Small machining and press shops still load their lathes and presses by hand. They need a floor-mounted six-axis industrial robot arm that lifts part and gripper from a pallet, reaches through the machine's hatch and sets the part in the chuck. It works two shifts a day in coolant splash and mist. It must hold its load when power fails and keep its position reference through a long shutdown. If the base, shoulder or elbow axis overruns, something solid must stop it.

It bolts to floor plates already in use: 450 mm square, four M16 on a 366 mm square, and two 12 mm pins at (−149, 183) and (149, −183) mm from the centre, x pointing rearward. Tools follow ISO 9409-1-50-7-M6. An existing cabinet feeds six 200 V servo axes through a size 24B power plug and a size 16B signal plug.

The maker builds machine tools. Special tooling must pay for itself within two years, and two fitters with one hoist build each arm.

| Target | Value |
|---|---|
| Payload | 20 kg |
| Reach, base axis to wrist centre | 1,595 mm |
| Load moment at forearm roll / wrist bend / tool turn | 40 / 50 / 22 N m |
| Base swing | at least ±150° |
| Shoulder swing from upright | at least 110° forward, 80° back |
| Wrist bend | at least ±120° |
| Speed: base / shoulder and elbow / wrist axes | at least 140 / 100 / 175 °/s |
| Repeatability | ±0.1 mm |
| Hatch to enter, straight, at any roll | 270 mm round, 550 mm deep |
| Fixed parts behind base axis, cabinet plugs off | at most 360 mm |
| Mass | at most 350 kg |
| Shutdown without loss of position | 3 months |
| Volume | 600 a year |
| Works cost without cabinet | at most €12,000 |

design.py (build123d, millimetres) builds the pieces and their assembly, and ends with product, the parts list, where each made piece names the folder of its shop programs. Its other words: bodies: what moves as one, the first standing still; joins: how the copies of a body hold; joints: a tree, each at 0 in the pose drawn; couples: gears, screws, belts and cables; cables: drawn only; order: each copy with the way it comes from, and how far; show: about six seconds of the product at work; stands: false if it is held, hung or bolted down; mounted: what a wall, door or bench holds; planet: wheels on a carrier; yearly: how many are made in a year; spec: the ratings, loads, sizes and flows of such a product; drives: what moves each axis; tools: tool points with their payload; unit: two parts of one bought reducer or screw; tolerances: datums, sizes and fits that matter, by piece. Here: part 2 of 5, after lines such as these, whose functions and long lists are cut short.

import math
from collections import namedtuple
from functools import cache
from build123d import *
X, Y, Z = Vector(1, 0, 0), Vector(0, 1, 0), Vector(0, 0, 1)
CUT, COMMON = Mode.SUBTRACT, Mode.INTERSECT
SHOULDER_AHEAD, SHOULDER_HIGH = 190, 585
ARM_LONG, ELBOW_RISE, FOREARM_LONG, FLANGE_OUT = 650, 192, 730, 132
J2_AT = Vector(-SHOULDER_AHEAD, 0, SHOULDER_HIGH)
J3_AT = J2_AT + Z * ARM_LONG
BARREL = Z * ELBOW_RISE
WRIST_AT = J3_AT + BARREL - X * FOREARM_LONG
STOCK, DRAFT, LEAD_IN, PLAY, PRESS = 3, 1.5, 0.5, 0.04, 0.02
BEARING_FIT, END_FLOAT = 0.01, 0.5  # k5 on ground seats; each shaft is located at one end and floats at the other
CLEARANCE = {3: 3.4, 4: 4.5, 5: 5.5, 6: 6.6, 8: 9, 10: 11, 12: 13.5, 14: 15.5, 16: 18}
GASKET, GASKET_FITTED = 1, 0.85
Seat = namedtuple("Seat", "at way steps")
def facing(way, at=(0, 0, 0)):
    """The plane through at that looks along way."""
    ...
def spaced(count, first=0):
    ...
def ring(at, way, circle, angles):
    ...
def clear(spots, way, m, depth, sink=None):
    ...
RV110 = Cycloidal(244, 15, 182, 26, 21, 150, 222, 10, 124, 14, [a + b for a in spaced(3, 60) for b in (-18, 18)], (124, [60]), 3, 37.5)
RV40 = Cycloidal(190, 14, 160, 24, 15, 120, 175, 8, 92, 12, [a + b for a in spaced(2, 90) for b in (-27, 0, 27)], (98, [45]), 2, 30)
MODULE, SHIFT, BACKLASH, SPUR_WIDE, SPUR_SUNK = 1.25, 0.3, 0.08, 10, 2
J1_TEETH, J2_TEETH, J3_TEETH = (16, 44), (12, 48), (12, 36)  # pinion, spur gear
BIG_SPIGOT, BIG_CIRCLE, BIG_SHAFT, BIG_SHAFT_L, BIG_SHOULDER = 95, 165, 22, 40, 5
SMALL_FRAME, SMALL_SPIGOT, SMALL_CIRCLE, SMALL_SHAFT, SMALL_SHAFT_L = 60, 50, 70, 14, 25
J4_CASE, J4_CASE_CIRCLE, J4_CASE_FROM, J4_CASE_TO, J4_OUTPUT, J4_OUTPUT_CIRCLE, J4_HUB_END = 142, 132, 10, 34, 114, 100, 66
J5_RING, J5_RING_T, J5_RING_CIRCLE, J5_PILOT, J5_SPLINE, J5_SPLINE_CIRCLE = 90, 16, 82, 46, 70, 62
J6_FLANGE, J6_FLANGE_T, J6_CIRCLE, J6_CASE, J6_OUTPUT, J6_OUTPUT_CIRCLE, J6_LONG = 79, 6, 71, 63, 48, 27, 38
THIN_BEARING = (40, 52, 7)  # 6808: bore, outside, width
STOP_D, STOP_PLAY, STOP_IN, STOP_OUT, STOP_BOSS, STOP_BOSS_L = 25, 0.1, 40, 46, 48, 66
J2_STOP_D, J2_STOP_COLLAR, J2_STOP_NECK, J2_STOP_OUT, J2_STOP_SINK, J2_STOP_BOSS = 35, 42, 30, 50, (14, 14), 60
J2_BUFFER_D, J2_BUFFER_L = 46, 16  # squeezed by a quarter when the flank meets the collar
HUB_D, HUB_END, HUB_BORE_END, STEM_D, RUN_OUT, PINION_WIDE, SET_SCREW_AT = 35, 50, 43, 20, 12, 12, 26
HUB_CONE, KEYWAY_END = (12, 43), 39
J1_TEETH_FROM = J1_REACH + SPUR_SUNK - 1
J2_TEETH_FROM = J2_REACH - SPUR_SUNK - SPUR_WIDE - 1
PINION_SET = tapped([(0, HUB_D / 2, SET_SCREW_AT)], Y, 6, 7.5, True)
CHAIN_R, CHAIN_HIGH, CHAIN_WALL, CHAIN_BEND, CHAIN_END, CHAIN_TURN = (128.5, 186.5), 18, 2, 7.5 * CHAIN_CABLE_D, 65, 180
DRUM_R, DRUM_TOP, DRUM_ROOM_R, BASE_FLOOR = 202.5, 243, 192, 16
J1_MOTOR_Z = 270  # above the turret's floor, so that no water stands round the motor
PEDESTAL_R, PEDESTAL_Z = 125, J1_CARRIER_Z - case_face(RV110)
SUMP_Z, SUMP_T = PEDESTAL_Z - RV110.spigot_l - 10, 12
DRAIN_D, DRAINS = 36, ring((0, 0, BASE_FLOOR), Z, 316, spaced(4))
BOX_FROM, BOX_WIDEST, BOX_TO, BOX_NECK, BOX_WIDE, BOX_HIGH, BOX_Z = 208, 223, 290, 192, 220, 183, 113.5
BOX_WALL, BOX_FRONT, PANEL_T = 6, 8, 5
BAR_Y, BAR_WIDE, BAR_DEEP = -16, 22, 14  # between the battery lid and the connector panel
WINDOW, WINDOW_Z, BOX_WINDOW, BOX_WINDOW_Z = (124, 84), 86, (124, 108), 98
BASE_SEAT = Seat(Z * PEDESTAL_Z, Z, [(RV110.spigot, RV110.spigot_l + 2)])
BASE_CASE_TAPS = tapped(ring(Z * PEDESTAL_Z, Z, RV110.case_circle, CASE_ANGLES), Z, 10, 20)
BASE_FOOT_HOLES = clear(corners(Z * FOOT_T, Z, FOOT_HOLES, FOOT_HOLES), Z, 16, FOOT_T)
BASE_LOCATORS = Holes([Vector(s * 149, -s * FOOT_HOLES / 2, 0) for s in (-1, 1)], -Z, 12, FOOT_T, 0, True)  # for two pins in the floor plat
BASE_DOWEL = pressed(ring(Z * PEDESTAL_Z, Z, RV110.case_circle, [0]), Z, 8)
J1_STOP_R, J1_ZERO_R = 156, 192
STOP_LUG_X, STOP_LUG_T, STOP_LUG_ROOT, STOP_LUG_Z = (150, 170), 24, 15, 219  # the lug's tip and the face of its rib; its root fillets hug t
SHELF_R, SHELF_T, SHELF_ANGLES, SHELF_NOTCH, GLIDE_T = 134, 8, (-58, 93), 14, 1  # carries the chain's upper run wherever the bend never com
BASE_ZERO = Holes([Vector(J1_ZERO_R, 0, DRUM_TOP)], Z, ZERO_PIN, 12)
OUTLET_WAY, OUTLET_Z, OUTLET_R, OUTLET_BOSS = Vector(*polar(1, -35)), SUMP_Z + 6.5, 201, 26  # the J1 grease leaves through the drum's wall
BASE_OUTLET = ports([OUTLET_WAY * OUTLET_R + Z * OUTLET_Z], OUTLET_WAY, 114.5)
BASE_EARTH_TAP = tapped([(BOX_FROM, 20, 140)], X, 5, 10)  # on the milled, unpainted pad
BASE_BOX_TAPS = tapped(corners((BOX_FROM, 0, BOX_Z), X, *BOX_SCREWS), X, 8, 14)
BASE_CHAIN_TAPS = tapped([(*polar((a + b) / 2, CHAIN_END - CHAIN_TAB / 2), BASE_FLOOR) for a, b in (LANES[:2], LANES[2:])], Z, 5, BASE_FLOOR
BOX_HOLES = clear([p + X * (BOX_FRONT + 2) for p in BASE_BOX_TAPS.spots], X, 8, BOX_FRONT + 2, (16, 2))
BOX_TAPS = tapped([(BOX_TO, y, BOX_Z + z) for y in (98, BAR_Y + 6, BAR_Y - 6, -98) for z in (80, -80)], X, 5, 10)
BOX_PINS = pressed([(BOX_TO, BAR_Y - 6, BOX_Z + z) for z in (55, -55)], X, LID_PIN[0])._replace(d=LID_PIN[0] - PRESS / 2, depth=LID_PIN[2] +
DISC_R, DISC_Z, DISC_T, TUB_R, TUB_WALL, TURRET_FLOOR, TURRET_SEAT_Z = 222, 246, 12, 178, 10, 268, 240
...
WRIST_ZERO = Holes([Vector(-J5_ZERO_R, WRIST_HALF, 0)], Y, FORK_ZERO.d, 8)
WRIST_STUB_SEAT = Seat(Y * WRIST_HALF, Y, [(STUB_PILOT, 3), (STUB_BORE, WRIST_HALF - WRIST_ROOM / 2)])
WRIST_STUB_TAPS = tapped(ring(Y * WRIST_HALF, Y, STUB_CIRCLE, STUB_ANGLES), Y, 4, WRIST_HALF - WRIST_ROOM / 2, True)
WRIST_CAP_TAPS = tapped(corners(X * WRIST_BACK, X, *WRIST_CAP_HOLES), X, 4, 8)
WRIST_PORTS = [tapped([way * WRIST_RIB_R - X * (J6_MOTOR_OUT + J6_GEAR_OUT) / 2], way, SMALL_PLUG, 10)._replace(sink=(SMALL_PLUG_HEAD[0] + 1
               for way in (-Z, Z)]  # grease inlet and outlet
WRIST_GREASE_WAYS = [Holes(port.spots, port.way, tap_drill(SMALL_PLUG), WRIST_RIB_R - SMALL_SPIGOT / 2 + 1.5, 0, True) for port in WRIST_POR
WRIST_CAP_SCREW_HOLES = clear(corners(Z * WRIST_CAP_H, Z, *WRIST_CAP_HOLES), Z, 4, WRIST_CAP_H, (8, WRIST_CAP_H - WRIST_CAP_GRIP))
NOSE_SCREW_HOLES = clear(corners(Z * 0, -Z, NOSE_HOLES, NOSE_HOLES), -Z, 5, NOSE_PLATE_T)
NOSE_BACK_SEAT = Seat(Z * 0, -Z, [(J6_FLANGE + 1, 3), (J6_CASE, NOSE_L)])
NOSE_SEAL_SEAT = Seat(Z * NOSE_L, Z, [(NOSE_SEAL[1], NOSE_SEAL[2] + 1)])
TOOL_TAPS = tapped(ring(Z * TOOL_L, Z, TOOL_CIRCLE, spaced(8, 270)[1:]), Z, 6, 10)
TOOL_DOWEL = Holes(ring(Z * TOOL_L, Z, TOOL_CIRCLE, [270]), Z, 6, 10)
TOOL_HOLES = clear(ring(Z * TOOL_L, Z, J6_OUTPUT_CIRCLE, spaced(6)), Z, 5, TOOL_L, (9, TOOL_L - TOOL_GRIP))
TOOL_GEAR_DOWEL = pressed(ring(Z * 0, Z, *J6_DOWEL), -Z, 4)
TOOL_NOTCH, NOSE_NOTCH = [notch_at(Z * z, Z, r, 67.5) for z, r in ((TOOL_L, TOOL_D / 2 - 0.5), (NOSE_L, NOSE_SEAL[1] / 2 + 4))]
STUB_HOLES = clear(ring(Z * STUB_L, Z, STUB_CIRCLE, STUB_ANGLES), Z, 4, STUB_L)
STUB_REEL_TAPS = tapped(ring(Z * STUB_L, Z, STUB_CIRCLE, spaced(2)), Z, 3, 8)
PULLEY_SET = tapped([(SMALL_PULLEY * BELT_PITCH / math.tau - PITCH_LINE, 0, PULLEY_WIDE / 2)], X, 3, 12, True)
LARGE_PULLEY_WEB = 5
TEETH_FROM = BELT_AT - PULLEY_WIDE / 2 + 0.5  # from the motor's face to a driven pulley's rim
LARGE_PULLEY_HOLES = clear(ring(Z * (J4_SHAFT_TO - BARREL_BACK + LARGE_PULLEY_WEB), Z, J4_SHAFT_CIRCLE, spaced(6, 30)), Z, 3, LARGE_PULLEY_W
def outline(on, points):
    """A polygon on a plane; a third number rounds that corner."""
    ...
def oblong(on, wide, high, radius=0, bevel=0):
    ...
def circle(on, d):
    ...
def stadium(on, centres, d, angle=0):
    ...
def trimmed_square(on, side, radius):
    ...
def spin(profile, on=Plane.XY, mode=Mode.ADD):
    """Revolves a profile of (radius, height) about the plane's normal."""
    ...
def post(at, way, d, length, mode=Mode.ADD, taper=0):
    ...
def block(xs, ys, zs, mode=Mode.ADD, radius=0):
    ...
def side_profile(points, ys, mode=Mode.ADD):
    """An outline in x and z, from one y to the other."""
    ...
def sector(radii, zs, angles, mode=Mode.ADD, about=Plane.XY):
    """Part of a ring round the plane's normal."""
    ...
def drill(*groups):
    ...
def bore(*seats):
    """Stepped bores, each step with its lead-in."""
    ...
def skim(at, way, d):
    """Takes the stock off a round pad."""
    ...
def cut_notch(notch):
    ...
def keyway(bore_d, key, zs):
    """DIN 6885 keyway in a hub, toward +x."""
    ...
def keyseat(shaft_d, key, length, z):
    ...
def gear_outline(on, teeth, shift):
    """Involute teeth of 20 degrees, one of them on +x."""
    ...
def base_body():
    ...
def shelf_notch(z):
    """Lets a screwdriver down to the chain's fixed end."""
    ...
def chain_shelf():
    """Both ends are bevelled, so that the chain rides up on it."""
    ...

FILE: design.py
@cache
def base_room():
    """The cable chamber round the pedestal, the grease sump and the window to the box"""
    sump_r, over = RV110.spigot / 2 - STOCK, DRUM_TOP + STOCK
    with BuildPart() as part:
        spin([(0, SUMP_Z), (sump_r, SUMP_Z, 6), (sump_r, PEDESTAL_Z + STOCK), (PEDESTAL_R, PEDESTAL_Z + STOCK), (PEDESTAL_R, BASE_FLOOR, 3),
              (DRUM_ROOM_R + 2, BASE_FLOOR, 5), (DRUM_ROOM_R - 1, over), (0, over)])
        (tip, rib), half = STOP_LUG_X, STOP_LUG_T / 2
        lug = [(tip, half, 2), (rib, half, STOP_LUG_ROOT), (rib, PEDESTAL_R), (DRUM_R, PEDESTAL_R)]
        extrude(outline(facing(Z, Z * STOP_LUG_Z), [*[(x, -y, *r) for x, y, *r in lug], *lug[::-1]]), over - STOP_LUG_Z, mode=CUT)  # the J1 stop's lug, on a rib across the drum
        add(chain_shelf(), mode=CUT)
        post(OUTLET_WAY * (PEDESTAL_R - 5) + Z * OUTLET_Z, OUTLET_WAY, OUTLET_BOSS, DRUM_R - PEDESTAL_R, CUT)
        extrude(oblong(facing(X, (160, 0, WINDOW_Z)), *WINDOW, 14), BOX_FROM + STOCK - 160)
        for p in DRAINS:
            post(p + Z, -Z, DRAIN_D, BASE_FLOOR + STOCK + 1)
    return part.part


@cache
def base_hollow():
    """The room under the pedestal"""
    with BuildPart() as part:
        spin([(0, -STOCK), (PEDESTAL_R - 10, -STOCK), (PEDESTAL_R - 12, SUMP_Z - SUMP_T, 14), (0, SUMP_Z - SUMP_T)])
    return part.part


def make_base():
    with BuildPart() as part:
        add(base_body())
        add([base_room(), base_hollow()], mode=CUT)
        split(bisect_by=Plane.XY)
        split(bisect_by=facing(-Z, Z * DRUM_TOP))
        split(bisect_by=facing(-X, X * BOX_FROM))
        skim(Z * PEDESTAL_Z, Z, 2 * PEDESTAL_R + 2)
        bore(BASE_SEAT)
        drill(BASE_CASE_TAPS, BASE_FOOT_HOLES, *BASE_OUTLET, BASE_BOX_TAPS, BASE_CHAIN_TAPS, BASE_EARTH_TAP, BASE_LOCATORS, BASE_DOWEL, BASE_ZERO)
    return part.part


def make_glide_strip():
    """Lines the shelf under the chain"""
    with BuildPart() as part:
        sector((SHELF_R + 1, CHAIN_R[1] + 2), (0, GLIDE_T), (SHELF_ANGLES[0] + 2, SHELF_ANGLES[1] - 2))
        extrude(shelf_notch(0), GLIDE_T, mode=CUT)
    return part.part


@cache
def box_body():
    at = lambda x: facing(X, (x, 0, BOX_Z))
    with BuildPart() as part:
        loft([oblong(at(BOX_FROM - STOCK), BOX_NECK - 8, BOX_HIGH - 1, 4), oblong(at(BOX_WIDEST), BOX_WIDE, BOX_HIGH, 4)], ruled=True)
        extrude(oblong(at(BOX_WIDEST), BOX_WIDE, BOX_HIGH, 4), BOX_TO + STOCK - BOX_WIDEST, taper=1.05)
    return part.part


@cache
def box_room():
    at = lambda x: facing(X, (x, 0, BOX_Z))
    wide, high = BOX_WIDE - 2 * BOX_WALL - 2, BOX_HIGH - 2 * BOX_WALL - 2
    with BuildPart() as part:
        loft([oblong(at(x), w, high, bevel=20) for x, w in ((BOX_FROM + BOX_FRONT + 2, wide - 14), (BOX_WIDEST + 4, wide), (BOX_TO + STOCK, wide))], ruled=True)
        extrude(oblong(facing(X, (BOX_FROM - STOCK, 0, BOX_WINDOW_Z)), *BOX_WINDOW, 14), BOX_FRONT + STOCK + 4)
        extrude(oblong(facing(X, (BOX_FROM - STOCK, 0, BOX_WINDOW_Z)), BOX_WINDOW[0] - 32, BOX_WINDOW[1] + 20, 6), STOCK + 5)
        block((BOX_TO - BAR_DEEP, BOX_TO + STOCK + 4), (BAR_Y - BAR_WIDE / 2, BAR_Y + BAR_WIDE / 2), (0, 2 * BOX_Z), CUT, 3)
    return part.part


def make_connector_box():
    with BuildPart() as part:
        add(box_body())
        add(box_room(), mode=CUT)
        split(bisect_by=facing(X, X * BOX_FROM))
        split(bisect_by=facing(-X, X * BOX_TO))
        drill(BOX_HOLES, BOX_TAPS, BOX_PINS)
    return part.part


# ================================================================ turret
def tub(wall):
    """The round body that flares toward the shoulder."""
    with BuildPart() as part:
        post(Z * (TURRET_FLOOR - 1), Z, 2 * (TUB_R - wall), FLARE_FROM - TURRET_FLOOR + 1)
        loft([circle(facing(Z, Z * FLARE_FROM).rotated((0, 0, -30)), 2 * (TUB_R - wall)), circle(facing(Z, (*FLARE_LEAN, FLARE_TO)).rotated((0, 0, -30)), 2 * (FLARE_R - wall))])
    return part.part


def turret_hollow():
    """The room for the J1 motor, between the cheeks."""
    plan = [(-300, CHEEK_IN), (300, CHEEK_IN), (300, HOLLOW_FAR), (-112, HOLLOW_FAR, 12), (-147, WALL_IN), (-300, WALL_IN)]
    with BuildPart() as part:
        add(tub(TUB_WALL))
        block((-70, 250), (-200, 200), (TURRET_FLOOR - 1, SHOULDER_HIGH + 20))
        block((-200, 0), (-200, 200), (FLARE_TO - 10, SHOULDER_HIGH + 20))
        extrude(outline(facing(Z, Z * TURRET_FLOOR), plan), SHOULDER_HIGH, dir=Z, mode=COMMON)
    return part.part


def turret_walls():
    """The flared front wall, and the far wall that carries the shoulder."""
    with BuildPart() as part:
        add(tub(0))
        rim = [(CHEEK_OUT, TURRET_FLOOR - 1), (WALL_OUT, TURRET_FLOOR - 1), (WALL_OUT, RIM_FAR), (WALL_IN, RIM_FAR), (CHEEK_OUT, RIM_NEAR)]
        extrude(outline(facing(X, -X * 300), rim), 220, dir=X, mode=COMMON)
        side_profile([(-120, TURRET_FLOOR - 1), (96, TURRET_FLOOR - 1), (96, 334), (72, 345), (22, 455), (-62, 575), (-190, 575), (-235, 470), (-190, 400), (-120, 380)], (WALL_IN, WALL_OUT))
        add(turret_hollow(), mode=CUT)
        post(J2_AT + Y * EAR_Y, Y, 2 * LUG_SWEEP, 40, CUT)  # room for the arm's lug
        for pocket in ([(-118, 286, 8), (-58, 286, 8), (-58, 420, 8), (-140, 392, 8)], [(-44, 286, 8), (78, 286, 8), (10, 430, 8), (-44, 440, 8)]):  # ribs
            side_profile(pocket, (HOLLOW_FAR + 12, WALL_OUT + 1), CUT)
        (wide, high), low = SCUPPER, TURRET_FLOOR
        for x in SCUPPERS_X:
            side_profile([(x - wide / 2, low), (x + wide / 2, low), (x + wide / 2, low + high, 8), (x - wide / 2, low + high, 8)], (HOLLOW_FAR - 1, WALL_OUT + 1), CUT)
    return part.part


def near_cheek():
    with BuildSketch(facing(-Y, Y * CHEEK_IN)) as sketch:
        with BuildLine():
            Polyline((LUG_X[0], LUG_Z), (LUG_X[0], LUG_TOP), (LUG_X[1], LUG_TOP), (LUG_X[1], LUG_Z), (CHEEK_BACK, CHEEK_BACK_Z),
                     (CHEEK_BACK, TURRET_FLOOR - 1), (CHEEK_FRONT + 2, TURRET_FLOOR - 1), (CHEEK_FRONT + 2, RIM_NEAR + 1))
            ThreePointArc((CHEEK_FRONT + 2, RIM_NEAR + 1), (-72, 446), (LUG_X[0], LUG_Z))
        make_face()
    return sketch.sketch


@cache
def turret_body():
    with BuildPart() as part:
        spin([(0, TURRET_SEAT_Z - STOCK), (HUB_FLANGE / 2 + 1, TURRET_SEAT_Z - STOCK), (HUB_FLANGE / 2 + 3, DISC_Z), (DISC_R, DISC_Z), (DISC_R, DISC_Z + DISC_T),
              (TUB_R + 1, DISC_Z + DISC_T), (TUB_R + 1, TURRET_FLOOR), (0, TURRET_FLOOR)])
        wide = 2 * (TUB_R - J1_STOP_R - 2)
        loft([stadium(facing(Z, (-J1_STOP_R, 0, z)), long, wide, 90) for z, long in ((TURRET_FLOOR, 36), (STOP_MOUTH_Z + STOP_BOSS_L, 2))])  # round the J1 stop's socket
        add(turret_walls())
        extrude(near_cheek(), CHEEK_IN - CHEEK_OUT, dir=-Y)
        extrude(oblong(facing(-Y, (SIDE_PAD_AT[0], CHEEK_OUT, SIDE_PAD_AT[1])), *SIDE_PAD, bevel=8), SIDE_PAD_T, taper=DRAFT)
        block(REAR_BOX_X, REAR_BOX_Y, (DISC_Z + 2, REAR_BOX_TOP), radius=5)
        extrude(oblong(facing(Z, (LID_AT.X, LID_Y, REAR_BOX_TOP)), *LID, 5), LID_Z + STOCK - REAR_BOX_TOP)
        extrude(oblong(facing(-Y, ARM_HAN.at + Y * STOCK), ARM_HAN.flange[1] + 2, ARM_HAN.flange[0] + 2, 5), 16, taper=-DRAFT)
        side_profile([(FAR_LUG_X[0], FAR_LUG_TOP), (FAR_LUG_X[0], FAR_LUG_TOP - 40), (FAR_LUG_X[1] - 14, LID_Z + 2), (FAR_LUG_X[1], LID_Z + 2), (FAR_LUG_X[1], FAR_LUG_TOP)], FAR_LUG_Y)
        spin([(0, -STOCK), (BEVEL_R - 2, -STOCK), (SHOULDER_R, BEVEL_Y), (SHOULDER_R, SHOULDER_BACK + STOCK), (0, SHOULDER_BACK + STOCK)], facing(Y, J2_AT))
        sector((SHOULDER_R - 4, BAND_R), (SHOULDER_BACK - BAND_WIDE, SHOULDER_BACK + STOCK), [a - 90 for a in BAND_ANGLES], about=facing(Y, J2_AT))
        post(EYE_AT, EYE_WAY, EYE_SEAT, STOCK, CUT, taper=-30)
        for p in TURRET_J2_STOPS.spots:
            post(p + Y * STOCK, -Y, J2_STOP_BOSS, STOP_BOSS_L + STOCK)
        block((J2_AT.X - MARK_WIDE / 2, J2_AT.X + MARK_WIDE / 2), (EAR_Y - MARK_T, EAR_Y), (J2_AT.Z + 120, J2_AT.Z + MARK_TOP))  # zero mark of J2
    return part.part


@cache
def shoulder_room():
    """The grease room of J2"""
    seat_r, ledge = RV110.spigot / 2 - STOCK, J2_CASE_Y - RV110.spigot_l - 7
    with BuildPart() as part:
        spin([(0, -STOCK), (19, -STOCK), (19, MOTOR_WALL), (70, MOTOR_WALL, 6), (84, 40, 6), (121, 40, 6), (121, ledge, 6), (seat_r, ledge), (seat_r, J2_CASE_Y + STOCK),
              (RV110.flange / 2 - 1, J2_CASE_Y + STOCK), (RV110.flange / 2 - 1, SHOULDER_BACK + STOCK), (0, SHOULDER_BACK + STOCK)], facing(Y, J2_AT))
        extrude(oblong(facing(EYE_WAY, EYE_AT), 28, EYE_Y), -35, mode=CUT)  # boss under the lifting eye
    return part.part


@cache
def cable_room():
    """The box at the turret's rear, with the ways through its floor and its side"""
    with BuildPart() as part:
        extrude(oblong(facing(Z, (LID_AT.X, LID_Y, TURRET_FLOOR)), *LID_OPENING, bevel=12), LID_Z + STOCK - TURRET_FLOOR)
        extrude(outline(facing(Z, Z * DISC_Z), FLOOR_WAY), TURRET_FLOOR - DISC_Z)
        extrude(oblong(facing(-Y, ARM_HAN.at + Y * STOCK), ARM_HAN.cut[1] + 1, ARM_HAN.cut[0] + 1, 3), ARM_HAN.at.Y + STOCK - LID_Y - LID_OPENING[1] / 2 + 12)
    return part.part


def stop_pocket(wall=0):
    with BuildPart() as part:
        loft([stadium(facing(Z, (-J1_STOP_R, 0, z)), long, STOP_POCKET + 2 * wall, 90) for z, long in zip((DISC_Z, STOP_MOUTH_Z + wall), STOP_POCKET_L)])
    return part.part


@cache
def turret_recesses():
    """The recesses in the bevel, the hub's bore, the J1 stop's pocket and the hollow of the side pad."""
    with BuildPart() as part:
        add(stop_pocket())
        for p in TURRET_PORTS.mouth.spots:
            post(p, -Y, RECESS_D, RECESS_Y + STOCK)
        post(Z * (TURRET_SEAT_Z - STOCK), Z, HUB_SPIGOT - 2 * STOCK, TURRET_FLOOR - TURRET_SEAT_Z + STOCK)
        extrude(oblong(facing(-Y, (SIDE_PAD_AT[0], CHEEK_IN, SIDE_PAD_AT[1])), SIDE_PAD[0] - 28, SIDE_PAD[1] - 28, 8), CHEEK_IN - CHEEK_OUT + SIDE_PAD_T - 14, taper=DRAFT)
    return part.part


def make_turret():
    with BuildPart() as part:
        add(turret_body())
        add([shoulder_room(), cable_room(), turret_recesses()], mode=CUT)
        split(bisect_by=facing(Z, Z * TURRET_SEAT_Z))
        skim(J2_AT, -Y, 2 * BEVEL_R + 6)
        skim(J2_AT + Y * SHOULDER_BACK, Y, 2 * BAND_R + 2)
        for p in TURRET_J2_STOPS.spots:
            post(p, Y, J2_STOP_BOSS + 2, WALL_OUT + 1 - SHOULDER_BACK, CUT)
        extrude(oblong(facing(Z, LID_AT), LID[0] + 8, LID[1] + 8, 10), STOCK + 1, mode=CUT)
        extrude(oblong(facing(Y, ARM_HAN.at), ARM_HAN.flange[1] + 6, ARM_HAN.flange[0] + 6), STOCK + 1, mode=CUT)
        bore(TURRET_HUB_SEAT, TURRET_CASE_SEAT, TURRET_MOTOR_SEAT)
        drill(TURRET_HUB_TAPS, TURRET_J1_STOP, TURRET_MARK_TAPS, TURRET_CASE_TAPS, *TURRET_PORTS, TURRET_J2_STOPS, TURRET_MOTOR_TAPS,
              TURRET_LID_TAPS, TURRET_HAN_TAPS, TURRET_CHAIN_HOLES, TURRET_PAD_TAPS, TURRET_EYE_TAPS, SHOULDER_EYE_TAP, TURRET_FIXTURE_HOLES,
              TURRET_HUB_DOWEL, TURRET_CASE_DOWEL, TURRET_J1_ZERO, TURRET_J2_ZERO)
    return part.part


def hub_profile():
    under, spigot = TURRET_SEAT_Z - HUB_FLANGE_T, HUB_SPIGOT / 2 - 1.5 * PLAY
    return [(HUB_BOSS / 2, HUB_LOW), (HUB_BOSS / 2, under, 3), (HUB_FLANGE / 2, under), (HUB_FLANGE / 2, TURRET_SEAT_Z), (spigot, TURRET_SEAT_Z),
            (spigot, J1_MOTOR_Z - LEAD_IN), (spigot - LEAD_IN, J1_MOTOR_Z)]


def make_turret_hub():
    """Carries the J1 motor, and joins the turret to the reducer's carrier"""
    with BuildPart() as part:
        spin([(0, HUB_LOW), *hub_profile(), (0, J1_MOTOR_Z)])
        (wide, deep), r = HUB_GROOVE, HUB_SPIGOT / 2
        spin([(r - deep, -wide / 2), (r, -wide / 2), (r, wide / 2), (r - deep, wide / 2)], facing(Z, Z * HUB_GROOVE_Z), CUT)
        post(Z * J1_MOTOR_Z, -Z, HUB_RECESS, GASKET_FITTED, CUT, taper=45)
        bore(HUB_MOTOR_SEAT, HUB_PILOT_SEAT)
        drill(HUB_BOLT_HOLES, HUB_FLANGE_HOLES, HUB_MOTOR_TAPS, *HUB_INLET, *HUB_CROSS_WAY, *HUB_DOWELS)
    return part.part


# ================================================================ lower arm
def arm_outline(y, inset, ends=None):
    low, top = ends or (ARM_LOW_R - inset, ARM_TOP_R - inset)
    with BuildSketch(facing(-Y, Y * y)) as sketch:
        with BuildLine():
            ThreePointArc((-low, 0), (0, -low), (low, 0))
            ThreePointArc((-top, ARM_LONG), (0, ARM_LONG + top), (top, ARM_LONG))
            for s in (-1, 1):
                ThreePointArc((s * low, 0), (s * (ARM_WAIST[0] - inset), ARM_WAIST[1]), (s * top, ARM_LONG))
        make_face()
    return sketch.sketch


@cache
def arm_body():
    wide, low, high = ARM_LUG
    with BuildPart() as part:
        loft([arm_outline(ARM_NEAR, 0), arm_outline(ARM_FAR - 3, 1.5), arm_outline(ARM_FAR, 3.5)], ruled=True)
        post(Y * ARM_NEAR, -Y, 2 * SKIRT_R, ARM_NEAR - SKIRT_Y + STOCK, taper=1.1)
        post(Z * ARM_LONG + Y * ARM_NEAR, -Y, RV40.carrier + 20, ARM_NEAR - ARM_SEATS[1].at.Y + STOCK, taper=5)
        extrude(oblong(facing(-Y, (0, ARM_NEAR, (low + high) / 2)), wide, high - low, 2), ARM_NEAR - ARM_LUG_Y, taper=DRAFT)
        for hub in ARM_HUBS:
            post(hub.at + Y * ARM_FAR, Y, hub.cover - 1, COVER_Y + STOCK - ARM_FAR, taper=5)
        extrude(oblong(facing(Y, (0, ARM_FAR, ARM_LID_AT.Z)), *ARM_LID, 7), COVER_Y + STOCK - ARM_FAR, taper=5)
    return part.part

@cache
def arm_room():
    """The box section, open at both hubs and over the clip"""
    with BuildPart() as part:
        extrude(arm_outline(ARM_NEAR + ARM_WALL, ARM_WALL + 1, [h.mouth / 2 + 2 for h in ARM_HUBS]), ARM_FAR - ARM_NEAR - 2 * ARM_WALL, dir=Y)
        chamfer(part.edges().filter_by(Plane.XZ), 4)
        for hub in ARM_HUBS:
            post(hub.at + Y * ARM_NEAR, Y, hub.mouth + 16, hub.web + 2 - ARM_NEAR, CUT)
            post(hub.at + Y * (hub.web + 2), Y, hub.mouth, COVER_Y + STOCK - hub.web - 2)
        extrude(oblong(facing(-Y, ARM_LID_AT + Y * STOCK), *ARM_WINDOW, 10), ARM_WALL + 2 * STOCK)
        extrude(oblong(facing(-Y, CLIP_PAD_AT + Y * STOCK), *CLIP_PAD, 6), CLIP_PAD_AT.Y + STOCK - ARM_NEAR, mode=CUT)
        post(ARM_ZEROS[1].spots[0], Y, 18, ARM_WALL + 5, CUT)
    return part.part


@cache
def arm_reliefs():
    """The cast recesses for the two carriers"""
    with BuildPart() as part:
        for hub, seat in zip(ARM_HUBS, ARM_SEATS):
            deep = hub.face - seat.at.Y
            spin([(0, -STOCK), (hub.unit.carrier / 2 - STOCK, -STOCK), (hub.unit.carrier / 2 - STOCK - 1, deep - STOCK), (RELIEF_D / 2 + 1, deep - STOCK),
                  (RELIEF_D / 2, deep + RELIEF_DEEP), (0, deep + RELIEF_DEEP)], facing(Y, seat.at))
    return part.part


def make_lower_arm():
    with BuildPart() as part:
        add(arm_body())
        add([arm_room(), arm_reliefs()], mode=CUT)
        split(bisect_by=facing(-Y, Y * COVER_Y))
        for seat, d in zip(ARM_SEATS, (2 * SKIRT_R + 2, 2 * ARM_TOP_R)):
            skim(seat.at, -Y, d)
        extrude(oblong(facing(Y, CLIP_PAD_AT), *CLIP_PAD), STOCK, mode=CUT)
        bore(*ARM_SEATS)
        drill(*ARM_BOLT_HOLES, *ARM_PORTS[0], *ARM_PORTS[1], *ARM_COVER_TAPS, *ARM_DOWELS, *ARM_ZEROS, ARM_LID_TAPS, ARM_CLIP_TAP, ARM_EARTH_TAP)
    return part.part


# ================================================================ elbow
def bulged_barrel(inset, start, end):
    with BuildPart() as part:
        spin([(0, BULGE_FROM + inset), (BARREL_R - inset - 2, BULGE_FROM + inset), (BULGE_R - inset, BULGE_FULL + inset), (BULGE_R - inset, end), (0, end)], facing(X, BARREL))
        block((start, end), (-BULGE_R - 1, 0), (ELBOW_RISE - BULGE_HIGH / 2 + inset, ELBOW_RISE + BULGE_HIGH / 2 - inset), COMMON)
        post(BARREL + X * start, X, 2 * (BARREL_R - inset), end - start)
    return part.part


@cache
def elbow_body():
    near, far, half = J3_MOTOR_Y + 1, J3_CASE_Y - 1, BLOCK_HALF
    with BuildPart() as part:
        add(bulged_barrel(0, BARREL_FRONT - STOCK, BARREL_BACK + STOCK))
        low = half - BLOCK_BEVEL
        side_profile([(-half, -low), (-low, -half), (low, -half), (half, -low), (half, ELBOW_RISE - 30), (-half, ELBOW_RISE - 30)], (near, far - 4))
        side_profile([(-half + 4, -4), *GUSSET, (GUSSET[1][0], 130), (-half + 4, 130)], (near, GUSSET_Y))
        post(Y * BLOCK_RING_Y, Y, 2 * BLOCK_RING_R, far - BLOCK_RING_Y)
        post(Y * far, Y, RV40.flange + 2, STOCK + 1)
        post(Y * near, -Y, 2 * half - 2, STOCK + 1)
        post((GUSSET_RECESS_AT[0], near, GUSSET_RECESS_AT[1]), Y, *GUSSET_RECESS, CUT, taper=5)
        front, rear = ELBOW_STOPS.spots
        post(front + Y * STOCK, -Y, STOP_BOSS, front.Y + STOCK - GUSSET_Y + 2)
        side_profile([(front.X, front.Z - 20), (-half + 4, 16), (-half + 4, 110), (front.X, front.Z + 20)], (GUSSET_Y - 2, far - 4))
        post(rear + Y * STOCK, -Y, STOP_BOSS, rear.Y + STOCK - far + 8)
        post(ELBOW_ZERO.spots[0], -Y, 24, ELBOW_ZERO.depth)
        block(JUNCTION_X, (30, JUNCTION_Y + STOCK), JUNCTION_Z)
        block((JUNCTION_X[0] + 16, JUNCTION_X[1] - 2), (20, JUNCTION_Y - 1), (JUNCTION_Z[1] - 1, JUNCTION_TOP))
        block((JUNCTION_X[1] - 4, JUNCTION_X[1] + 25), (20, 98), (ELBOW_RISE + 20, JUNCTION_TOP - 3), radius=3)
        for x in TOP_PADS_X:
            extrude(oblong(facing(-Z, (x, 0, TOP_PAD_Z)), TOP_RIB, TOP_PAD[1]), 24)
            for s in (-1, 1):
                post((x, s * TOP_PAD[1] / 2, TOP_PAD_Z), -Z, TOP_PAD[0], 24)
    return part.part


@cache
def barrel_room():
    """The barrel's inside with its openings, the junction box, and the way of the J3 leads"""
    ledge, inner_wall = J4_FACE + J4_CASE_TO, BARREL_BACK - BACK_WALL
    with BuildPart() as part:
        add(bulged_barrel(BARREL_WALL, ledge + 18, inner_wall))
        post(ELBOW_STOPS.spots[1], -Y, 22, STOP_BOSS_L + 2, CUT)  # boss round a stop's screw
        spin([(0, BARREL_FRONT - STOCK), (J4_CASE / 2 - STOCK, BARREL_FRONT - STOCK), (J4_CASE / 2 - STOCK, ledge - STOCK), (61, ledge - STOCK), (61, ledge + 19), (0, ledge + 19)], facing(X, BARREL))
        post(BARREL + X * (inner_wall - 1), X, BEARING_LIP - 2 * STOCK, BACK_WALL + STOCK + 1)
        extrude(oblong(facing(X, J4_MOTOR_AT + X * STOCK), *MOTOR_WINDOW, 5), -BACK_WALL - STOCK - 1)
        for p in ring(BARREL + X * (BARREL_BACK + STOCK), X, 2 * VENT_R, (-90, 0, 90)):
            spin([(0, 0), (VENT_D / 2 + 7, 0), (VENT_D / 2 + 7, 9), (VENT_D / 2, 9), (VENT_D / 2, BACK_WALL + STOCK + 1), (0, BACK_WALL + STOCK + 1)], facing(-X, p))
        extrude(oblong(facing(-Y, JUNCTION_AT + Y * STOCK), *JUNCTION_OPENING, bevel=12), JUNCTION_Y - JUNCTION_FLOOR)
        block((ledge + 20, JUNCTION_X[1] - 7), (50, 104), (JUNCTION_Z[0] + 8, JUNCTION_Z[1] - 14), radius=5)
        block((36, BLOCK_HALF - 9), (30, 83), (84, 111), radius=5)
        block((36, inner_wall - 2), (30, 79), (100, 156), radius=5)
    return part.part


@cache
def gear_room():
    """The grease room of J3"""
    with BuildPart() as part:
        spin([(0, J3_MOTOR_Y - STOCK), (19, J3_MOTOR_Y - STOCK), (19, J3_MOTOR_Y + MOTOR_WALL), (68, J3_MOTOR_Y + MOTOR_WALL, 8), (RV40.spigot / 2 - STOCK, 44),
              (RV40.spigot / 2 - STOCK, J3_CASE_Y + STOCK), (0, J3_CASE_Y + STOCK)], facing(Y))
    return part.part


def make_elbow_housing():
    with BuildPart() as part:
        add(elbow_body())
        add([barrel_room(), gear_room()], mode=CUT)
        split(bisect_by=facing(X, X * BARREL_FRONT))
        post(BARREL + X * BARREL_BACK, X, 2 * BULGE_R + 2, STOCK + 1, CUT)
        split(bisect_by=facing(-Y, Y * JUNCTION_Y))
        skim(Y * J3_MOTOR_Y, -Y, 2 * BLOCK_HALF)
        skim(Y * J3_CASE_Y, Y, RV40.flange + 4)
        skim(ELBOW_EARTH_TAP.spots[0], Y, EARTH_SPOT_D)
        for p in ELBOW_STOPS.spots:
            skim(p, Y, STOP_BOSS + 2)
        bore(ELBOW_CASE_SEAT, ELBOW_MOTOR_SEAT, ELBOW_J4_SEAT, ELBOW_BEARING_SEAT)
        drill(ELBOW_CASE_TAPS, ELBOW_MOTOR_TAPS, ELBOW_STOPS, ELBOW_FIXTURE_HOLES, ELBOW_J4_TAPS, ELBOW_RETAINER_TAPS, ELBOW_PLATE_TAPS,
              ELBOW_CAP_TAPS, ELBOW_GUIDE_TAPS, ELBOW_GLAND_TAP, ELBOW_LID_TAPS, ELBOW_PAD_TAPS, *ELBOW_PORTS[0], *ELBOW_PORTS[1],
              ELBOW_CASE_DOWEL, ELBOW_J4_DOWEL, ELBOW_ZERO, ELBOW_EARTH_TAP)
        cut_notch(ELBOW_NOTCH)
    return part.part


def cap_shape(wall, low):
    """The tapered cap, or with a wall the room in it."""
    lean = lambda z: wall + z * math.tan(math.radians(CAP_TAPER))
    top = CAP_L - wall
    with BuildPart() as part:
        spin([(0, low), (BULGE_R - lean(low), low), (BULGE_R - lean(top), top, 3), (0, top)])
        flank = lambda z: BULGE_HIGH / 2 - wall - z * math.tan(math.radians(CAP_TAPER / 2))
        extrude(outline(facing(X), [(-flank(low), low), (flank(low), low), (flank(top), top), (-flank(top), top)]), BULGE_R + 5, dir=-X, mode=COMMON)
        spin([(0, low), (BARREL_R - lean(low), low), (BARREL_R - lean(top), top, 3), (0, top)])
    return part.part


@cache
def rear_cap_casting():
    with BuildPart() as part:
        add(cap_shape(0, -CAP_STOCK))
        add(cap_shape(CAP_WALL, -CAP_STOCK), mode=CUT)
        for x, y in CAP_SCREWS_AT:
            post((x, y, CAP_L - 1), -Z, 16, CAP_L - 1 + CAP_STOCK, taper=1.5)
    return part.part


def make_rear_cap():
    with BuildPart() as part:
        add(rear_cap_casting())
        split(bisect_by=Plane.XY)
        drill(CAP_HOLES)
    return part.part


# ================================================================ forearm
def crown_section(on):
    with BuildSketch(on) as sketch:
        with BuildLine():
            Polyline((-FORK_HALF, FORK_R), (-FORK_HALF, 0), (FORK_HALF, 0), (FORK_HALF, FORK_R))
            ThreePointArc((-FORK_HALF, FORK_R), (0, FORK_R + CROWN), (FORK_HALF, FORK_R))
        make_face()
    return sketch.sketch


@cache
def forearm_body():
    with BuildPart() as part:
        extrude(stadium(facing(Y, X * FORK_LONG / 2), FORK_LONG, 2 * FORK_R), FORK_HALF + 2, both=True)
        for up in (1, -1):
            extrude(crown_section(Plane(X * SLOT_END, x_dir=Y * up, z_dir=X)), FORK_LONG - SLOT_END, dir=X)
        revolve(crown_section(facing(X, X * FORK_LONG)), Axis(X * FORK_LONG, Y), 180)
        post(X * FORK_LONG, X, 2 * NECK_R, NECK_END + 2 - FORK_LONG)
        rib = [(-RIB_T / 2 - 1, 30), (RIB_T / 2 + 1, 30), (RIB_T / 2, RIB_R, 2), (-RIB_T / 2, RIB_R, 2)]
        for a in spaced(4):
            extrude(outline(facing(X, X * FORK_LONG).rotated((a, 0, 0)), rib), NECK_END + 2 - FORK_LONG, dir=X)
    return part.part


def cheek_bevel(s):
    """What the bevel takes off a cheek's inner edge."""
    out = FORK_R + CHEEK_BEVEL
    with BuildPart() as part:
        block((-out, SLOT_NOSE[0]), sorted((s * SLOT_HALF, s * (SLOT_HALF + CHEEK_BEVEL))), (-out, out))
        extrude(stadium(facing(-Y * s, (FORK_LONG / 2, s * (SLOT_HALF + CHEEK_BEVEL), 0)), FORK_LONG, 2 * FORK_R), CHEEK_BEVEL, taper=45, mode=CUT)
    return part.part


@cache
def forearm_slot():
    with BuildPart() as part:
        add([cheek_bevel(s) for s in (-1, 1)])
        (x, z), out, crown = SLOT_NOSE, FORK_R + 20, FORK_R + CROWN
        side_profile([(-out, -out), (SLOT_END, -out), (SLOT_END, -crown), (x, -z, 10), (x, z, 10), (SLOT_END, crown), (SLOT_END, out), (-out, out)], (-SLOT_HALF, SLOT_HALF))
    return part.part


@cache
def forearm_rooms():
    """The hollow of body and neck, the windows under the covers, and the cored seats"""
    front, side, high = SLOT_END + FORK_WALL, FORK_HALF - FORK_WALL - 2, FORK_R - FORK_WALL + 1
    with BuildPart() as part:
        side_profile([(front, -high, 8), (FORK_LONG + high, -high, high - 1), (FORK_LONG + high, high, high - 1), (front, high, 8)], (-side, side))
        fillet(part.edges().filter_by(Plane.XZ), 5)
        x, z, ramp = SLOT_NOSE[0] + FORK_WALL, SLOT_NOSE[1] - 3, SLOT_END - 1
        side_profile([(x, -z, 5), (ramp, -high, 5), (front + 12, -high), (front + 12, high), (ramp, high, 5), (x, z, 5)], (-SLOT_HALF, SLOT_HALF))
        spin([(0, FORK_LONG), (NECK_R - 8, FORK_LONG), (NECK_R - 8, NECK_END - 40), (NECK_PILOT / 2 - 2, NECK_END - 26), (NECK_PILOT / 2 - 2, NECK_END + 2), (0, NECK_END + 2)], facing(X))
        extrude(oblong(facing(-Y, J5_MOTOR_AT - Y * 2), *MOTOR_WINDOW, 5), -20)
        for s, d, start in ((-1, J5_BORE, 275), (1, BEARING_LIP, 170)):
            extrude(oblong(facing(Y * s, ((start + 370) / 2, s * (FORK_HALF + 2), 0)), 370 - start, MOTOR_WINDOW[1], 16), -20)
            post(Y * s * SLOT_HALF, Y * s, d - 2 * STOCK, FORK_HALF + 2 - SLOT_HALF)
            extrude(oblong(facing(Y * s, (94, s * (FORK_HALF + 2), 0)), 60, 60, 10), -14, taper=5)
    return part.part


def make_forearm():
    with BuildPart() as part:
        add(forearm_body())
        add([forearm_slot(), forearm_rooms()], mode=CUT)
        for s in (-1, 1):
            split(bisect_by=facing(-Y * s, Y * s * FORK_HALF))
        split(bisect_by=facing(-X, X * NECK_END))
        bore(FORK_J5_SEAT, FORK_BEARING_SEAT, FORK_NECK_SEAT)
        drill(FORK_J5_TAPS, FORK_PLATE_TAPS, FORK_RETAINER_TAPS, *FORK_COVER_TAPS, FORK_CLIP_TAP, FORK_NECK_TAPS, FORK_COUPLING_TAPS,
              FORK_ANCHOR_TAPS, FORK_NECK_DOWEL, FORK_J5_DOWELS, FORK_ZERO, FORK_ZERO_TAP)
    return part.part


def side_cover_shape(wall, low):
    top = SIDE_COVER_H - wall
    with BuildPart() as part:
        extrude(stadium(facing(Z, Z * low), FORK_LONG, 2 * (SIDE_COVER_R - wall - low * math.tan(math.radians(SIDE_COVER_TAPER)))), top - low, taper=SIDE_COVER_TAPER)
        fillet(part.edges().group_by(Axis.Z)[-1], SIDE_COVER_EDGE - wall)
    return part.part


@cache
def side_cover_casting():
    top = SIDE_COVER_H - SIDE_COVER_WALL + 0.5
    with BuildPart() as part:
        add(side_cover_shape(0, -SIDE_COVER_STOCK))
        add(side_cover_shape(SIDE_COVER_WALL, -SIDE_COVER_STOCK), mode=CUT)
        for x, y in SIDE_SCREWS_AT:
            post((x, y, top), -Z, 14, top + SIDE_COVER_STOCK, taper=2)
    return part.part


def make_side_cover():
    with BuildPart() as part:
        add(side_cover_casting())
        split(bisect_by=Plane.XY)
        drill(SIDE_COVER_HOLES)
    return part.part


# ================================================================ wrist
def wrist_outline(y, inset):
    half = WRIST_HALF - inset
    with BuildSketch(facing(-Y, Y * y)) as sketch:
        Circle(half)
        Rectangle(WRIST_FRONT + 2, 2 * half, align=(Align.MAX, Align.CENTER))
    return sketch.sketch


@cache
def wrist_body():
    side = WRIST_HALF + 2
    with BuildPart() as part:
        loft([wrist_outline(-side, 0.4), wrist_outline(0, -0.5), wrist_outline(side, 0.4)], ruled=True)
        spin([(0, -HUMP_HALF - 1), (WRIST_HALF - 4, -HUMP_HALF - 1), (HUMP_R - 0.5, -HUMP_HALF, 2), (HUMP_R, 0), (HUMP_R - 0.5, HUMP_HALF, 2), (WRIST_HALF - 4, HUMP_HALF + 1), (0, HUMP_HALF + 1)], facing(Y))
        with BuildSketch(facing(X, -X * (WRIST_FRONT + 2))):  # the low rib over the J6 gear
            Circle(WRIST_RIB_R)
            Rectangle(2 * HUMP_HALF, 2 * WRIST_RIB_R + 2, mode=COMMON)
        extrude(amount=WRIST_FRONT - 18)
        split(bisect_by=facing(-X, X * (WRIST_BACK + 2)))
    return part.part


@cache
def wrist_room():
    """The pocket for the J6 motor, and the way of its leads"""
    with BuildPart() as part:
        extrude(oblong(facing(X, -X * (J6_MOTOR_OUT - 1.5)), WRIST_ROOM, WRIST_ROOM, 7), J6_MOTOR_OUT + WRIST_BACK + 0.5)
        post(-X * (WRIST_FRONT + 2), X, SMALL_SPIGOT - 6, 30)
        block((-2, WRIST_BACK + 2), (0, LEAD_WAY[0]), (-LEAD_WAY[1] / 2, LEAD_WAY[1] / 2))
    return part.part


def motor_floor():
    return oblong(facing(X, -X * J6_MOTOR_OUT), WRIST_ROOM - 1, WRIST_ROOM - 1, 10.5)


def make_wrist_body():
    with BuildPart() as part:
        add(wrist_body())
        add(wrist_room(), mode=CUT)
        block((-WRIST_FRONT, WRIST_BACK), (-WRIST_HALF, WRIST_HALF), (-HUMP_R - 1, HUMP_R + 1), COMMON)
        extrude(motor_floor(), 3, mode=CUT)
        bore(WRIST_GEAR_SEAT, WRIST_J5_SEAT, WRIST_STUB_SEAT)
        drill(WRIST_GEAR_TAPS, WRIST_MOTOR_HOLES, WRIST_NOSE_TAPS, WRIST_J5_TAPS, WRIST_STUB_TAPS, WRIST_CAP_TAPS, *WRIST_PORTS, *WRIST_GREASE_WAYS, WRIST_J5_DOWELS, WRIST_ZERO)
    return part.part


def wrist_cap_room(on):
    wide, high, _ = WRIST_CAP_ROOM
    way = WRIST_CAP_LOBE
    return outline(on, [(-wide / 2, -high / 2, 7), (wide / 2, -high / 2, 7), (wide / 2, -way), (LEAD_WAY[0], -way, 7), (LEAD_WAY[0], way, 7), (wide / 2, way), (wide / 2, high / 2, 7), (-wide / 2, high / 2, 7)])


def make_wrist_cover():
    with BuildPart() as part:
        extrude(oblong(Plane.XY, *WRIST_CAP, 3), WRIST_CAP_H)
        chamfer(part.edges().group_by(Axis.Z)[-1], WRIST_CAP_EDGE)
        extrude(wrist_cap_room(Plane.XY), WRIST_CAP_ROOM[2], dir=Z, mode=CUT)
        drill(WRIST_CAP_SCREW_HOLES)
    return part.part


def make_nose():
    with BuildPart() as part:
        extrude(oblong(Plane.XY, 2 * WRIST_HALF, 2 * WRIST_HALF, 3), NOSE_PLATE_T)
        extrude(trimmed_square(Plane.XY, NOSE_FLATS, NOSE_R), NOSE_L)
        bore(NOSE_BACK_SEAT, NOSE_SEAL_SEAT)
        drill(NOSE_SCREW_HOLES)
        cut_notch(NOSE_NOTCH)
    return part.part


TOOL_SEATS = Seat(-Z * TOOL_PILOT, -Z, [(J6_OUTPUT, TOOL_PILOT)]), Seat(Z * TOOL_L, Z, [(TOOL_BORE, TOOL_L - TOOL_GRIP)])
TOOL_VENT = 12


def tool_flange_profile():
    body, head = NOSE_SEAL[0] / 2, TOOL_D / 2 - PLAY / 2
    return [(body - 1, -TOOL_PILOT), (body, 1 - TOOL_PILOT), (body, TOOL_L - TOOL_T), (head, TOOL_L - TOOL_T), (head, TOOL_L - 1), (head - 1, TOOL_L)]


def make_tool_flange():
    """ISO 9409-1-50-7-M6. The pockets for its own six screws interrupt the centring bore."""
    with BuildPart() as part:
        spin([(TOOL_VENT / 2, -TOOL_PILOT), *tool_flange_profile(), (TOOL_VENT / 2, TOOL_L)])
        bore(*TOOL_SEATS)
        drill(TOOL_TAPS, TOOL_DOWEL, TOOL_HOLES, TOOL_GEAR_DOWEL)
        cut_notch(TOOL_NOTCH)
    return part.part


# ================================================================ turned pieces
PINION_SEAT, CHIP_ROOM = Seat(Z * BIG_SHOULDER, -Z, [(BIG_SHAFT, HUB_BORE_END - BIG_SHOULDER)]), (28, 5)


def pinion_radii(teeth):
    pitch_r = MODULE * teeth / 2
    return pitch_r + MODULE * (1 + SHIFT), round(pitch_r - MODULE * (1.25 - SHIFT) - 0.15, 1)


def pinion(teeth, start):
    """Its heights count from the motor's face."""
    neck, stem = pinion_radii(teeth)[1], start - RUN_OUT
    between = [(STEM_D / 2, HUB_END), (STEM_D / 2, stem)] if stem > HUB_END else []
    with BuildPart() as part:
        spin([(0, BIG_SHOULDER), (HUB_D / 2 - LEAD_IN, BIG_SHOULDER), (HUB_D / 2, BIG_SHOULDER + LEAD_IN), (HUB_D / 2, HUB_CONE[1]), (HUB_CONE[0], HUB_END), *between, (neck, max(stem, HUB_END)), (neck, start), (0, start)])
        extrude(gear_outline(facing(Z, Z * start), teeth, SHIFT), PINION_WIDE)
        bore(PINION_SEAT)
        post(Z * HUB_BORE_END, -Z, *CHIP_ROOM, CUT)  # chip room for the broach
        keyway(BIG_SHAFT, 6, (0, KEYWAY_END))
        drill(PINION_SET)
    return part.part


def make_short_pinion():
    return pinion(J1_TEETH[0], J1_TEETH_FROM)


def make_long_pinion():
    return pinion(J2_TEETH[0], J2_TEETH_FROM)


def pulley_r(teeth):
    return teeth * BELT_PITCH / math.tau - PITCH_LINE


def belt_grooves(teeth, z):
    with BuildSketch(facing(Z, Z * z)) as sketch:
        with PolarLocations(pulley_r(teeth) - GROOVE_DEEP + GROOVE_WIDE / 2 + 2, teeth):
            SlotCenterToCenter(4, GROOVE_WIDE)
    return sketch.sketch


RIM_PROUD, LARGE_PULLEY_TOP, LARGE_PULLEY_SOCKET = 2.5, TEETH_FROM + PULLEY_WIDE, J4_SHAFT_TO - BARREL_BACK
SMALL_PULLEY_SEAT = Seat(Z * PULLEY_WIDE, Z, [(SMALL_SHAFT, PULLEY_WIDE + PULLEY_RIM)])
LARGE_PULLEY_SEATS = (Seat(Z * 0, -Z, [(THIN_BEARING[0], LARGE_PULLEY_SOCKET), (J4_SHAFT_BORE, LARGE_PULLEY_SOCKET + LARGE_PULLEY_WEB)]),
                      Seat(Z * LARGE_PULLEY_TOP, Z, [(42, LARGE_PULLEY_TOP - LARGE_PULLEY_SOCKET - LARGE_PULLEY_WEB)]))


def make_small_pulley():
    """Each belt has one rim on its inner side and one on its outer."""
    r = pulley_r(SMALL_PULLEY)
    with BuildPart() as part:
        spin([(0, -PULLEY_RIM), (r + RIM_PROUD, -PULLEY_RIM), (r + RIM_PROUD, 0), (r, 0), (r, PULLEY_WIDE), (0, PULLEY_WIDE)])
        extrude(belt_grooves(SMALL_PULLEY, 0), PULLEY_WIDE, mode=CUT)
        bore(SMALL_PULLEY_SEAT)
        keyway(SMALL_SHAFT, 5, (-PULLEY_RIM, PULLEY_WIDE))
        drill(PULLEY_SET)
    return part.part


def make_large_pulley():
    r, top = pulley_r(LARGE_PULLEY), LARGE_PULLEY_TOP
    with BuildPart() as part:
        spin([(0, 0), (J4_SHAFT_D / 2, 0), (J4_SHAFT_D / 2, TEETH_FROM - PULLEY_RIM), (r + RIM_PROUD, TEETH_FROM - PULLEY_RIM), (r + RIM_PROUD, TEETH_FROM), (r, TEETH_FROM), (r, top), (0, top)])
        extrude(belt_grooves(LARGE_PULLEY, TEETH_FROM), PULLEY_WIDE, mode=CUT)
        bore(*LARGE_PULLEY_SEATS)
        drill(LARGE_PULLEY_HOLES)
    return part.part

def j4_shaft_profile():
    front, back, body, inner = J4_FACE + J4_HUB_END + END_FLOAT, BARREL_BACK - THIN_BEARING[2], J4_SHAFT_D / 2, J4_SHAFT_BORE / 2
    slide, seat = (THIN_BEARING[0] - PLAY) / 2, (THIN_BEARING[0] + BEARING_FIT) / 2
    return [(inner, J4_SHAFT_FROM), (slide - LEAD_IN, J4_SHAFT_FROM), (slide, J4_SHAFT_FROM + LEAD_IN), (slide, front), (body, front), (body, back), (seat, back), (seat, BARREL_BACK),
            (slide, BARREL_BACK + LEAD_IN), (slide, J4_SHAFT_TO - LEAD_IN), (slide - LEAD_IN, J4_SHAFT_TO), (inner, J4_SHAFT_TO)]


J4_SHAFT_KEY = (THIN_BEARING[0], 6, 18, J4_SHAFT_FROM + 12)


def make_j4_shaft():
    with BuildPart() as part:
        spin(j4_shaft_profile())
        keyseat(*J4_SHAFT_KEY)
        drill(J4_SHAFT_TAPS)
    return part.part


def j5_shaft_profile():
    """Heights count from the wrist centre: bearing 688, wave generator, collar, bearing 6902, pulley."""
    tip, foot, rim, play = WRIST_HALF - 7, WRIST_HALF - 2 + END_FLOAT, FORK_HALF + TEETH_FROM - PULLEY_RIM, PLAY / 2
    end, pulley, loose, tight = rim + PULLEY_RIM + PULLEY_WIDE, SMALL_SHAFT / 2 - play, (8 - BEARING_FIT) / 2, (15 + BEARING_FIT) / 2
    return [(0, tip), (loose - LEAD_IN, tip), (loose, tip + LEAD_IN), (loose, foot), (5, foot), (6 - play, foot + 2), (6 - play, FORK_HALF - 2), (9, FORK_HALF - 2), (9, FORK_HALF),
            (tight, FORK_HALF), (tight, rim), (pulley, rim), (pulley, end - LEAD_IN), (pulley - LEAD_IN, end), (0, end)]


def make_j5_shaft():
    with BuildPart() as part:
        spin(j5_shaft_profile())
        for key, length, shaft, z in J5_SHAFT_KEYS:
            keyseat(shaft, key, length, z)
    return part.part


def stub_profile():
    seat, pilot, shoulder = (THIN_BEARING[0] + BEARING_FIT) / 2, STUB_PILOT / 2 - PLAY / 2, STUB_SHOULDER
    return [(STUB_BORE / 2, -2.5), (pilot - LEAD_IN, -2.5), (pilot, -2), (pilot, 0), (STUB_D / 2, 0), (STUB_D / 2, shoulder), (seat, shoulder), (seat, STUB_L - LEAD_IN),
            (seat - LEAD_IN, STUB_L), (STUB_BORE / 2 + 1.5, STUB_L), (STUB_BORE / 2, STUB_L - 1.5)]


def make_stub_shaft():
    with BuildPart() as part:
        spin(stub_profile())
        drill(STUB_HOLES, STUB_REEL_TAPS)
    return part.part


J5_PLATE_TOP = J5_PLATE_T + 3
J5_PLATE_SEAT = Seat(-Z * 3, -Z, [(J5_SPLINE, 3), (28 - PRESS, 10), (24, J5_PLATE_TOP + 3)])
ROLL_DISC_SEAT = Seat(Z * ROLL_DISC_T, Z, [(ROLL_SPIGOT, ROLL_PILOT), (TUBE_D + 0.1, ROLL_DISC_T), (TUBE_BORE, ROLL_DISC_T + ROLL_PILOT)])
ROLL_HUB_SEAT = Seat(Z * ROLL_HUB_T, Z, [(J4_OUTPUT, ROLL_PILOT), (J4_SHAFT_BORE, ROLL_HUB_T + ROLL_PILOT - LEAD_IN)])


def j5_plate_profile():
    pilot = J5_BORE / 2 - PLAY / 2
    return [(pilot - LEAD_IN, -3), (pilot, LEAD_IN - 3), (pilot, 0), (J5_PLATE_D / 2, 0), (J5_PLATE_D / 2, J5_PLATE_T), (19, J5_PLATE_T), (19, J5_PLATE_TOP)]


def make_j5_bearing_plate():
    with BuildPart() as part:
        spin([(0, -3), *j5_plate_profile(), (0, J5_PLATE_TOP)])
        bore(J5_PLATE_SEAT)
        drill(J5_PLATE_HOLES, J5_PLATE_PORTS, J5_PLATE_DOWELS)
    return part.part


def roll_disc_profile():
    r, pilot = ROLL_DISC_D / 2, NECK_PILOT / 2 - PLAY / 2
    return [(pilot - LEAD_IN, -ROLL_PILOT), (pilot, LEAD_IN - ROLL_PILOT), (pilot, 0), (r - 1, 0), (r, 1), (r, ROLL_DISC_T - LEAD_IN), (r - LEAD_IN, ROLL_DISC_T)]


def make_roll_disc():
    """Joins the forearm's neck to the roll hub, and holds the cable tube."""
    with BuildPart() as part:
        spin([(0, -ROLL_PILOT), *roll_disc_profile(), (0, ROLL_DISC_T)])
        bore(ROLL_DISC_SEAT)
        drill(ROLL_OUTER_HOLES, ROLL_INNER_HOLES, *ROLL_DISC_DOWELS)
        cut_notch(ROLL_DISC_NOTCH)
    return part.part


def roll_hub_profile():
    r, spigot, low = ROLL_HUB_D / 2, ROLL_SPIGOT / 2 - PLAY / 2, LEAD_IN - ROLL_PILOT
    return [(spigot - LEAD_IN, low), (spigot, low + LEAD_IN), (spigot, 0), (r - LEAD_IN, 0), (r, LEAD_IN), (r, ROLL_HUB_T - LEAD_IN), (r - LEAD_IN, ROLL_HUB_T)]


def make_roll_hub():
    """Goes on the J4 gear first, and takes the roll disc's screws on a circle that is wider than the fork."""
    with BuildPart() as part:
        spin([(0, LEAD_IN - ROLL_PILOT), *roll_hub_profile(), (0, ROLL_HUB_T)])
        bore(ROLL_HUB_SEAT)
        drill(ROLL_HUB_HOLES, ROLL_HUB_TAPS, *ROLL_HUB_DOWELS)
    return part.part


def stop_pin_profile():
    """Heights count from the socket's mouth."""
    r = (STOP_D - STOP_PLAY) / 2
    return [(r - 1, -STOP_IN), (r, 1 - STOP_IN), (r, STOP_OUT - 1), (r - 1, STOP_OUT)]


def make_stop_pin():
    with BuildPart() as part:
        spin([(CLEARANCE[8] / 2, -STOP_IN), *stop_pin_profile(), (CLEARANCE[8] / 2, STOP_OUT)])
    return part.part


J2_STOP_SHOULDER = J2_STOP_OUT - J2_BUFFER_L
J2_STOP_HOLE = clear([Z * J2_STOP_OUT], Z, 8, STOP_IN + J2_STOP_OUT, J2_STOP_SINK)


def j2_stop_profile():
    """Shank, collar, and the neck for the buffer. The shank bottoms in its socket, with the collar just clear."""
    r, collar, neck = (J2_STOP_D - STOP_PLAY) / 2, J2_STOP_COLLAR / 2, J2_STOP_NECK / 2
    return [(r - 1, -STOP_IN), (r, 1 - STOP_IN), (r, 1), (collar, 1 + collar - r), (collar, J2_STOP_SHOULDER), (neck, J2_STOP_SHOULDER), (neck, J2_STOP_OUT - 1), (neck - 1, J2_STOP_OUT)]


def make_j2_stop_pin():
    with BuildPart() as part:
        spin([(0, -STOP_IN), *j2_stop_profile(), (0, J2_STOP_OUT)])
        drill(J2_STOP_HOLE)
    return part.part


TUBE_L = (J3_AT.X + TUBE_TO) - (WRIST_AT.X + NECK_END)


def make_cable_tube():
    """Both mouths are eased, so that the leads don't chafe"""
    inner = TUBE_BORE / 2
    with BuildPart() as part:
        spin([(inner, LEAD_IN), (inner + LEAD_IN, 0), (TUBE_D / 2, 0), (TUBE_D / 2, TUBE_L), (inner + LEAD_IN, TUBE_L), (inner, TUBE_L - LEAD_IN)])
    return part.part


def make_lead_guide():
    """Its flared nozzle steadies the cable tube and keeps the wrist leads off its lip. They slip in through its slit, and cross the fast pulley tied between the fences"""
    (x, y), hub, top, inner = GUIDE_LEGS[0], TUBE_D / 2 + 8, GUIDE_Z + GUIDE_T, NOZZLE_BORE / 2
    half = [(-hub, hub, hub - 2), (x - 8, y + 5, 4), (x + 5, y + 5, 4), (x + 5, y - 6, 2), (x, y - 10, 2)]
    with BuildPart() as part:
        extrude(outline(facing(Z, Z * GUIDE_Z), [*[(u, -v, r) for u, v, r in half], *half[::-1]]), GUIDE_T)
        for at in GUIDE_LEGS:
            post((*at, 0), Z, 9.5, top)
        for s in (-1, 1):
            block((16, x - 3), sorted((s * FENCE[0], s * FENCE[1])), (top, GUIDE_TOP), radius=1)
            block((-6, x - 3), sorted((s * 16, s * 19)), (top, top + 6), radius=1)  # rib
            block((TIE_X - 2, TIE_X + 2), sorted((s * FENCE[1], s * (FENCE[1] + 1.6))), (GUIDE_Z, top), CUT)  # slot for the tie
        spin([(0, GUIDE_Z - NOZZLE_L), (NOZZLE_D / 2 - LEAD_IN, GUIDE_Z - NOZZLE_L), (NOZZLE_D / 2, GUIDE_Z - NOZZLE_L + LEAD_IN), (NOZZLE_D / 2, GUIDE_Z), (0, GUIDE_Z)])
        spin([(0, GUIDE_Z - NOZZLE_L), (inner, GUIDE_Z - NOZZLE_L), (inner, top, NOZZLE_FLARE), (inner + NOZZLE_FLARE + 0.5, top), (inner + NOZZLE_FLARE + 0.5, top + 1), (0, top + 1)], mode=CUT)
        block((-hub - 1, 0), (-NOZZLE_SLIT / 2, NOZZLE_SLIT / 2), (GUIDE_Z - NOZZLE_L, top), CUT)
        drill(clear([(*at, top) for at in GUIDE_LEGS], Z, 4, top))
    return part.part


# Reel and anchor stand on the fork's far side: z points out of it, and y down.
REEL_DRUM = REEL_R - J6_LEAD_D / 2
REEL_LOW, REEL_MIDDLE = REEL_FLOOR - FORK_HALF, sum(REEL_TIERS) / 2 - FORK_HALF
LOOP_TIE = (REEL_WALL + J6_LEAD_D, 2 * (REEL_TIERS[1] - REEL_TIERS[0]))
LOOP_TIES = [at * Pos(REEL_R + (J6_LEAD_D - LOOP_TIE[0]) / 2, 0, REEL_MIDDLE) * Rot(X=90) for at in (Rot(Z=-REEL_TIE), Pos(X=ANCHOR_X) * Rot(Z=90))]
REEL_HOLES = clear([p + Z * (REEL_LOW + REEL_T - STUB_L) for p in STUB_REEL_TAPS.spots], Z, 3, REEL_LOW + REEL_T)
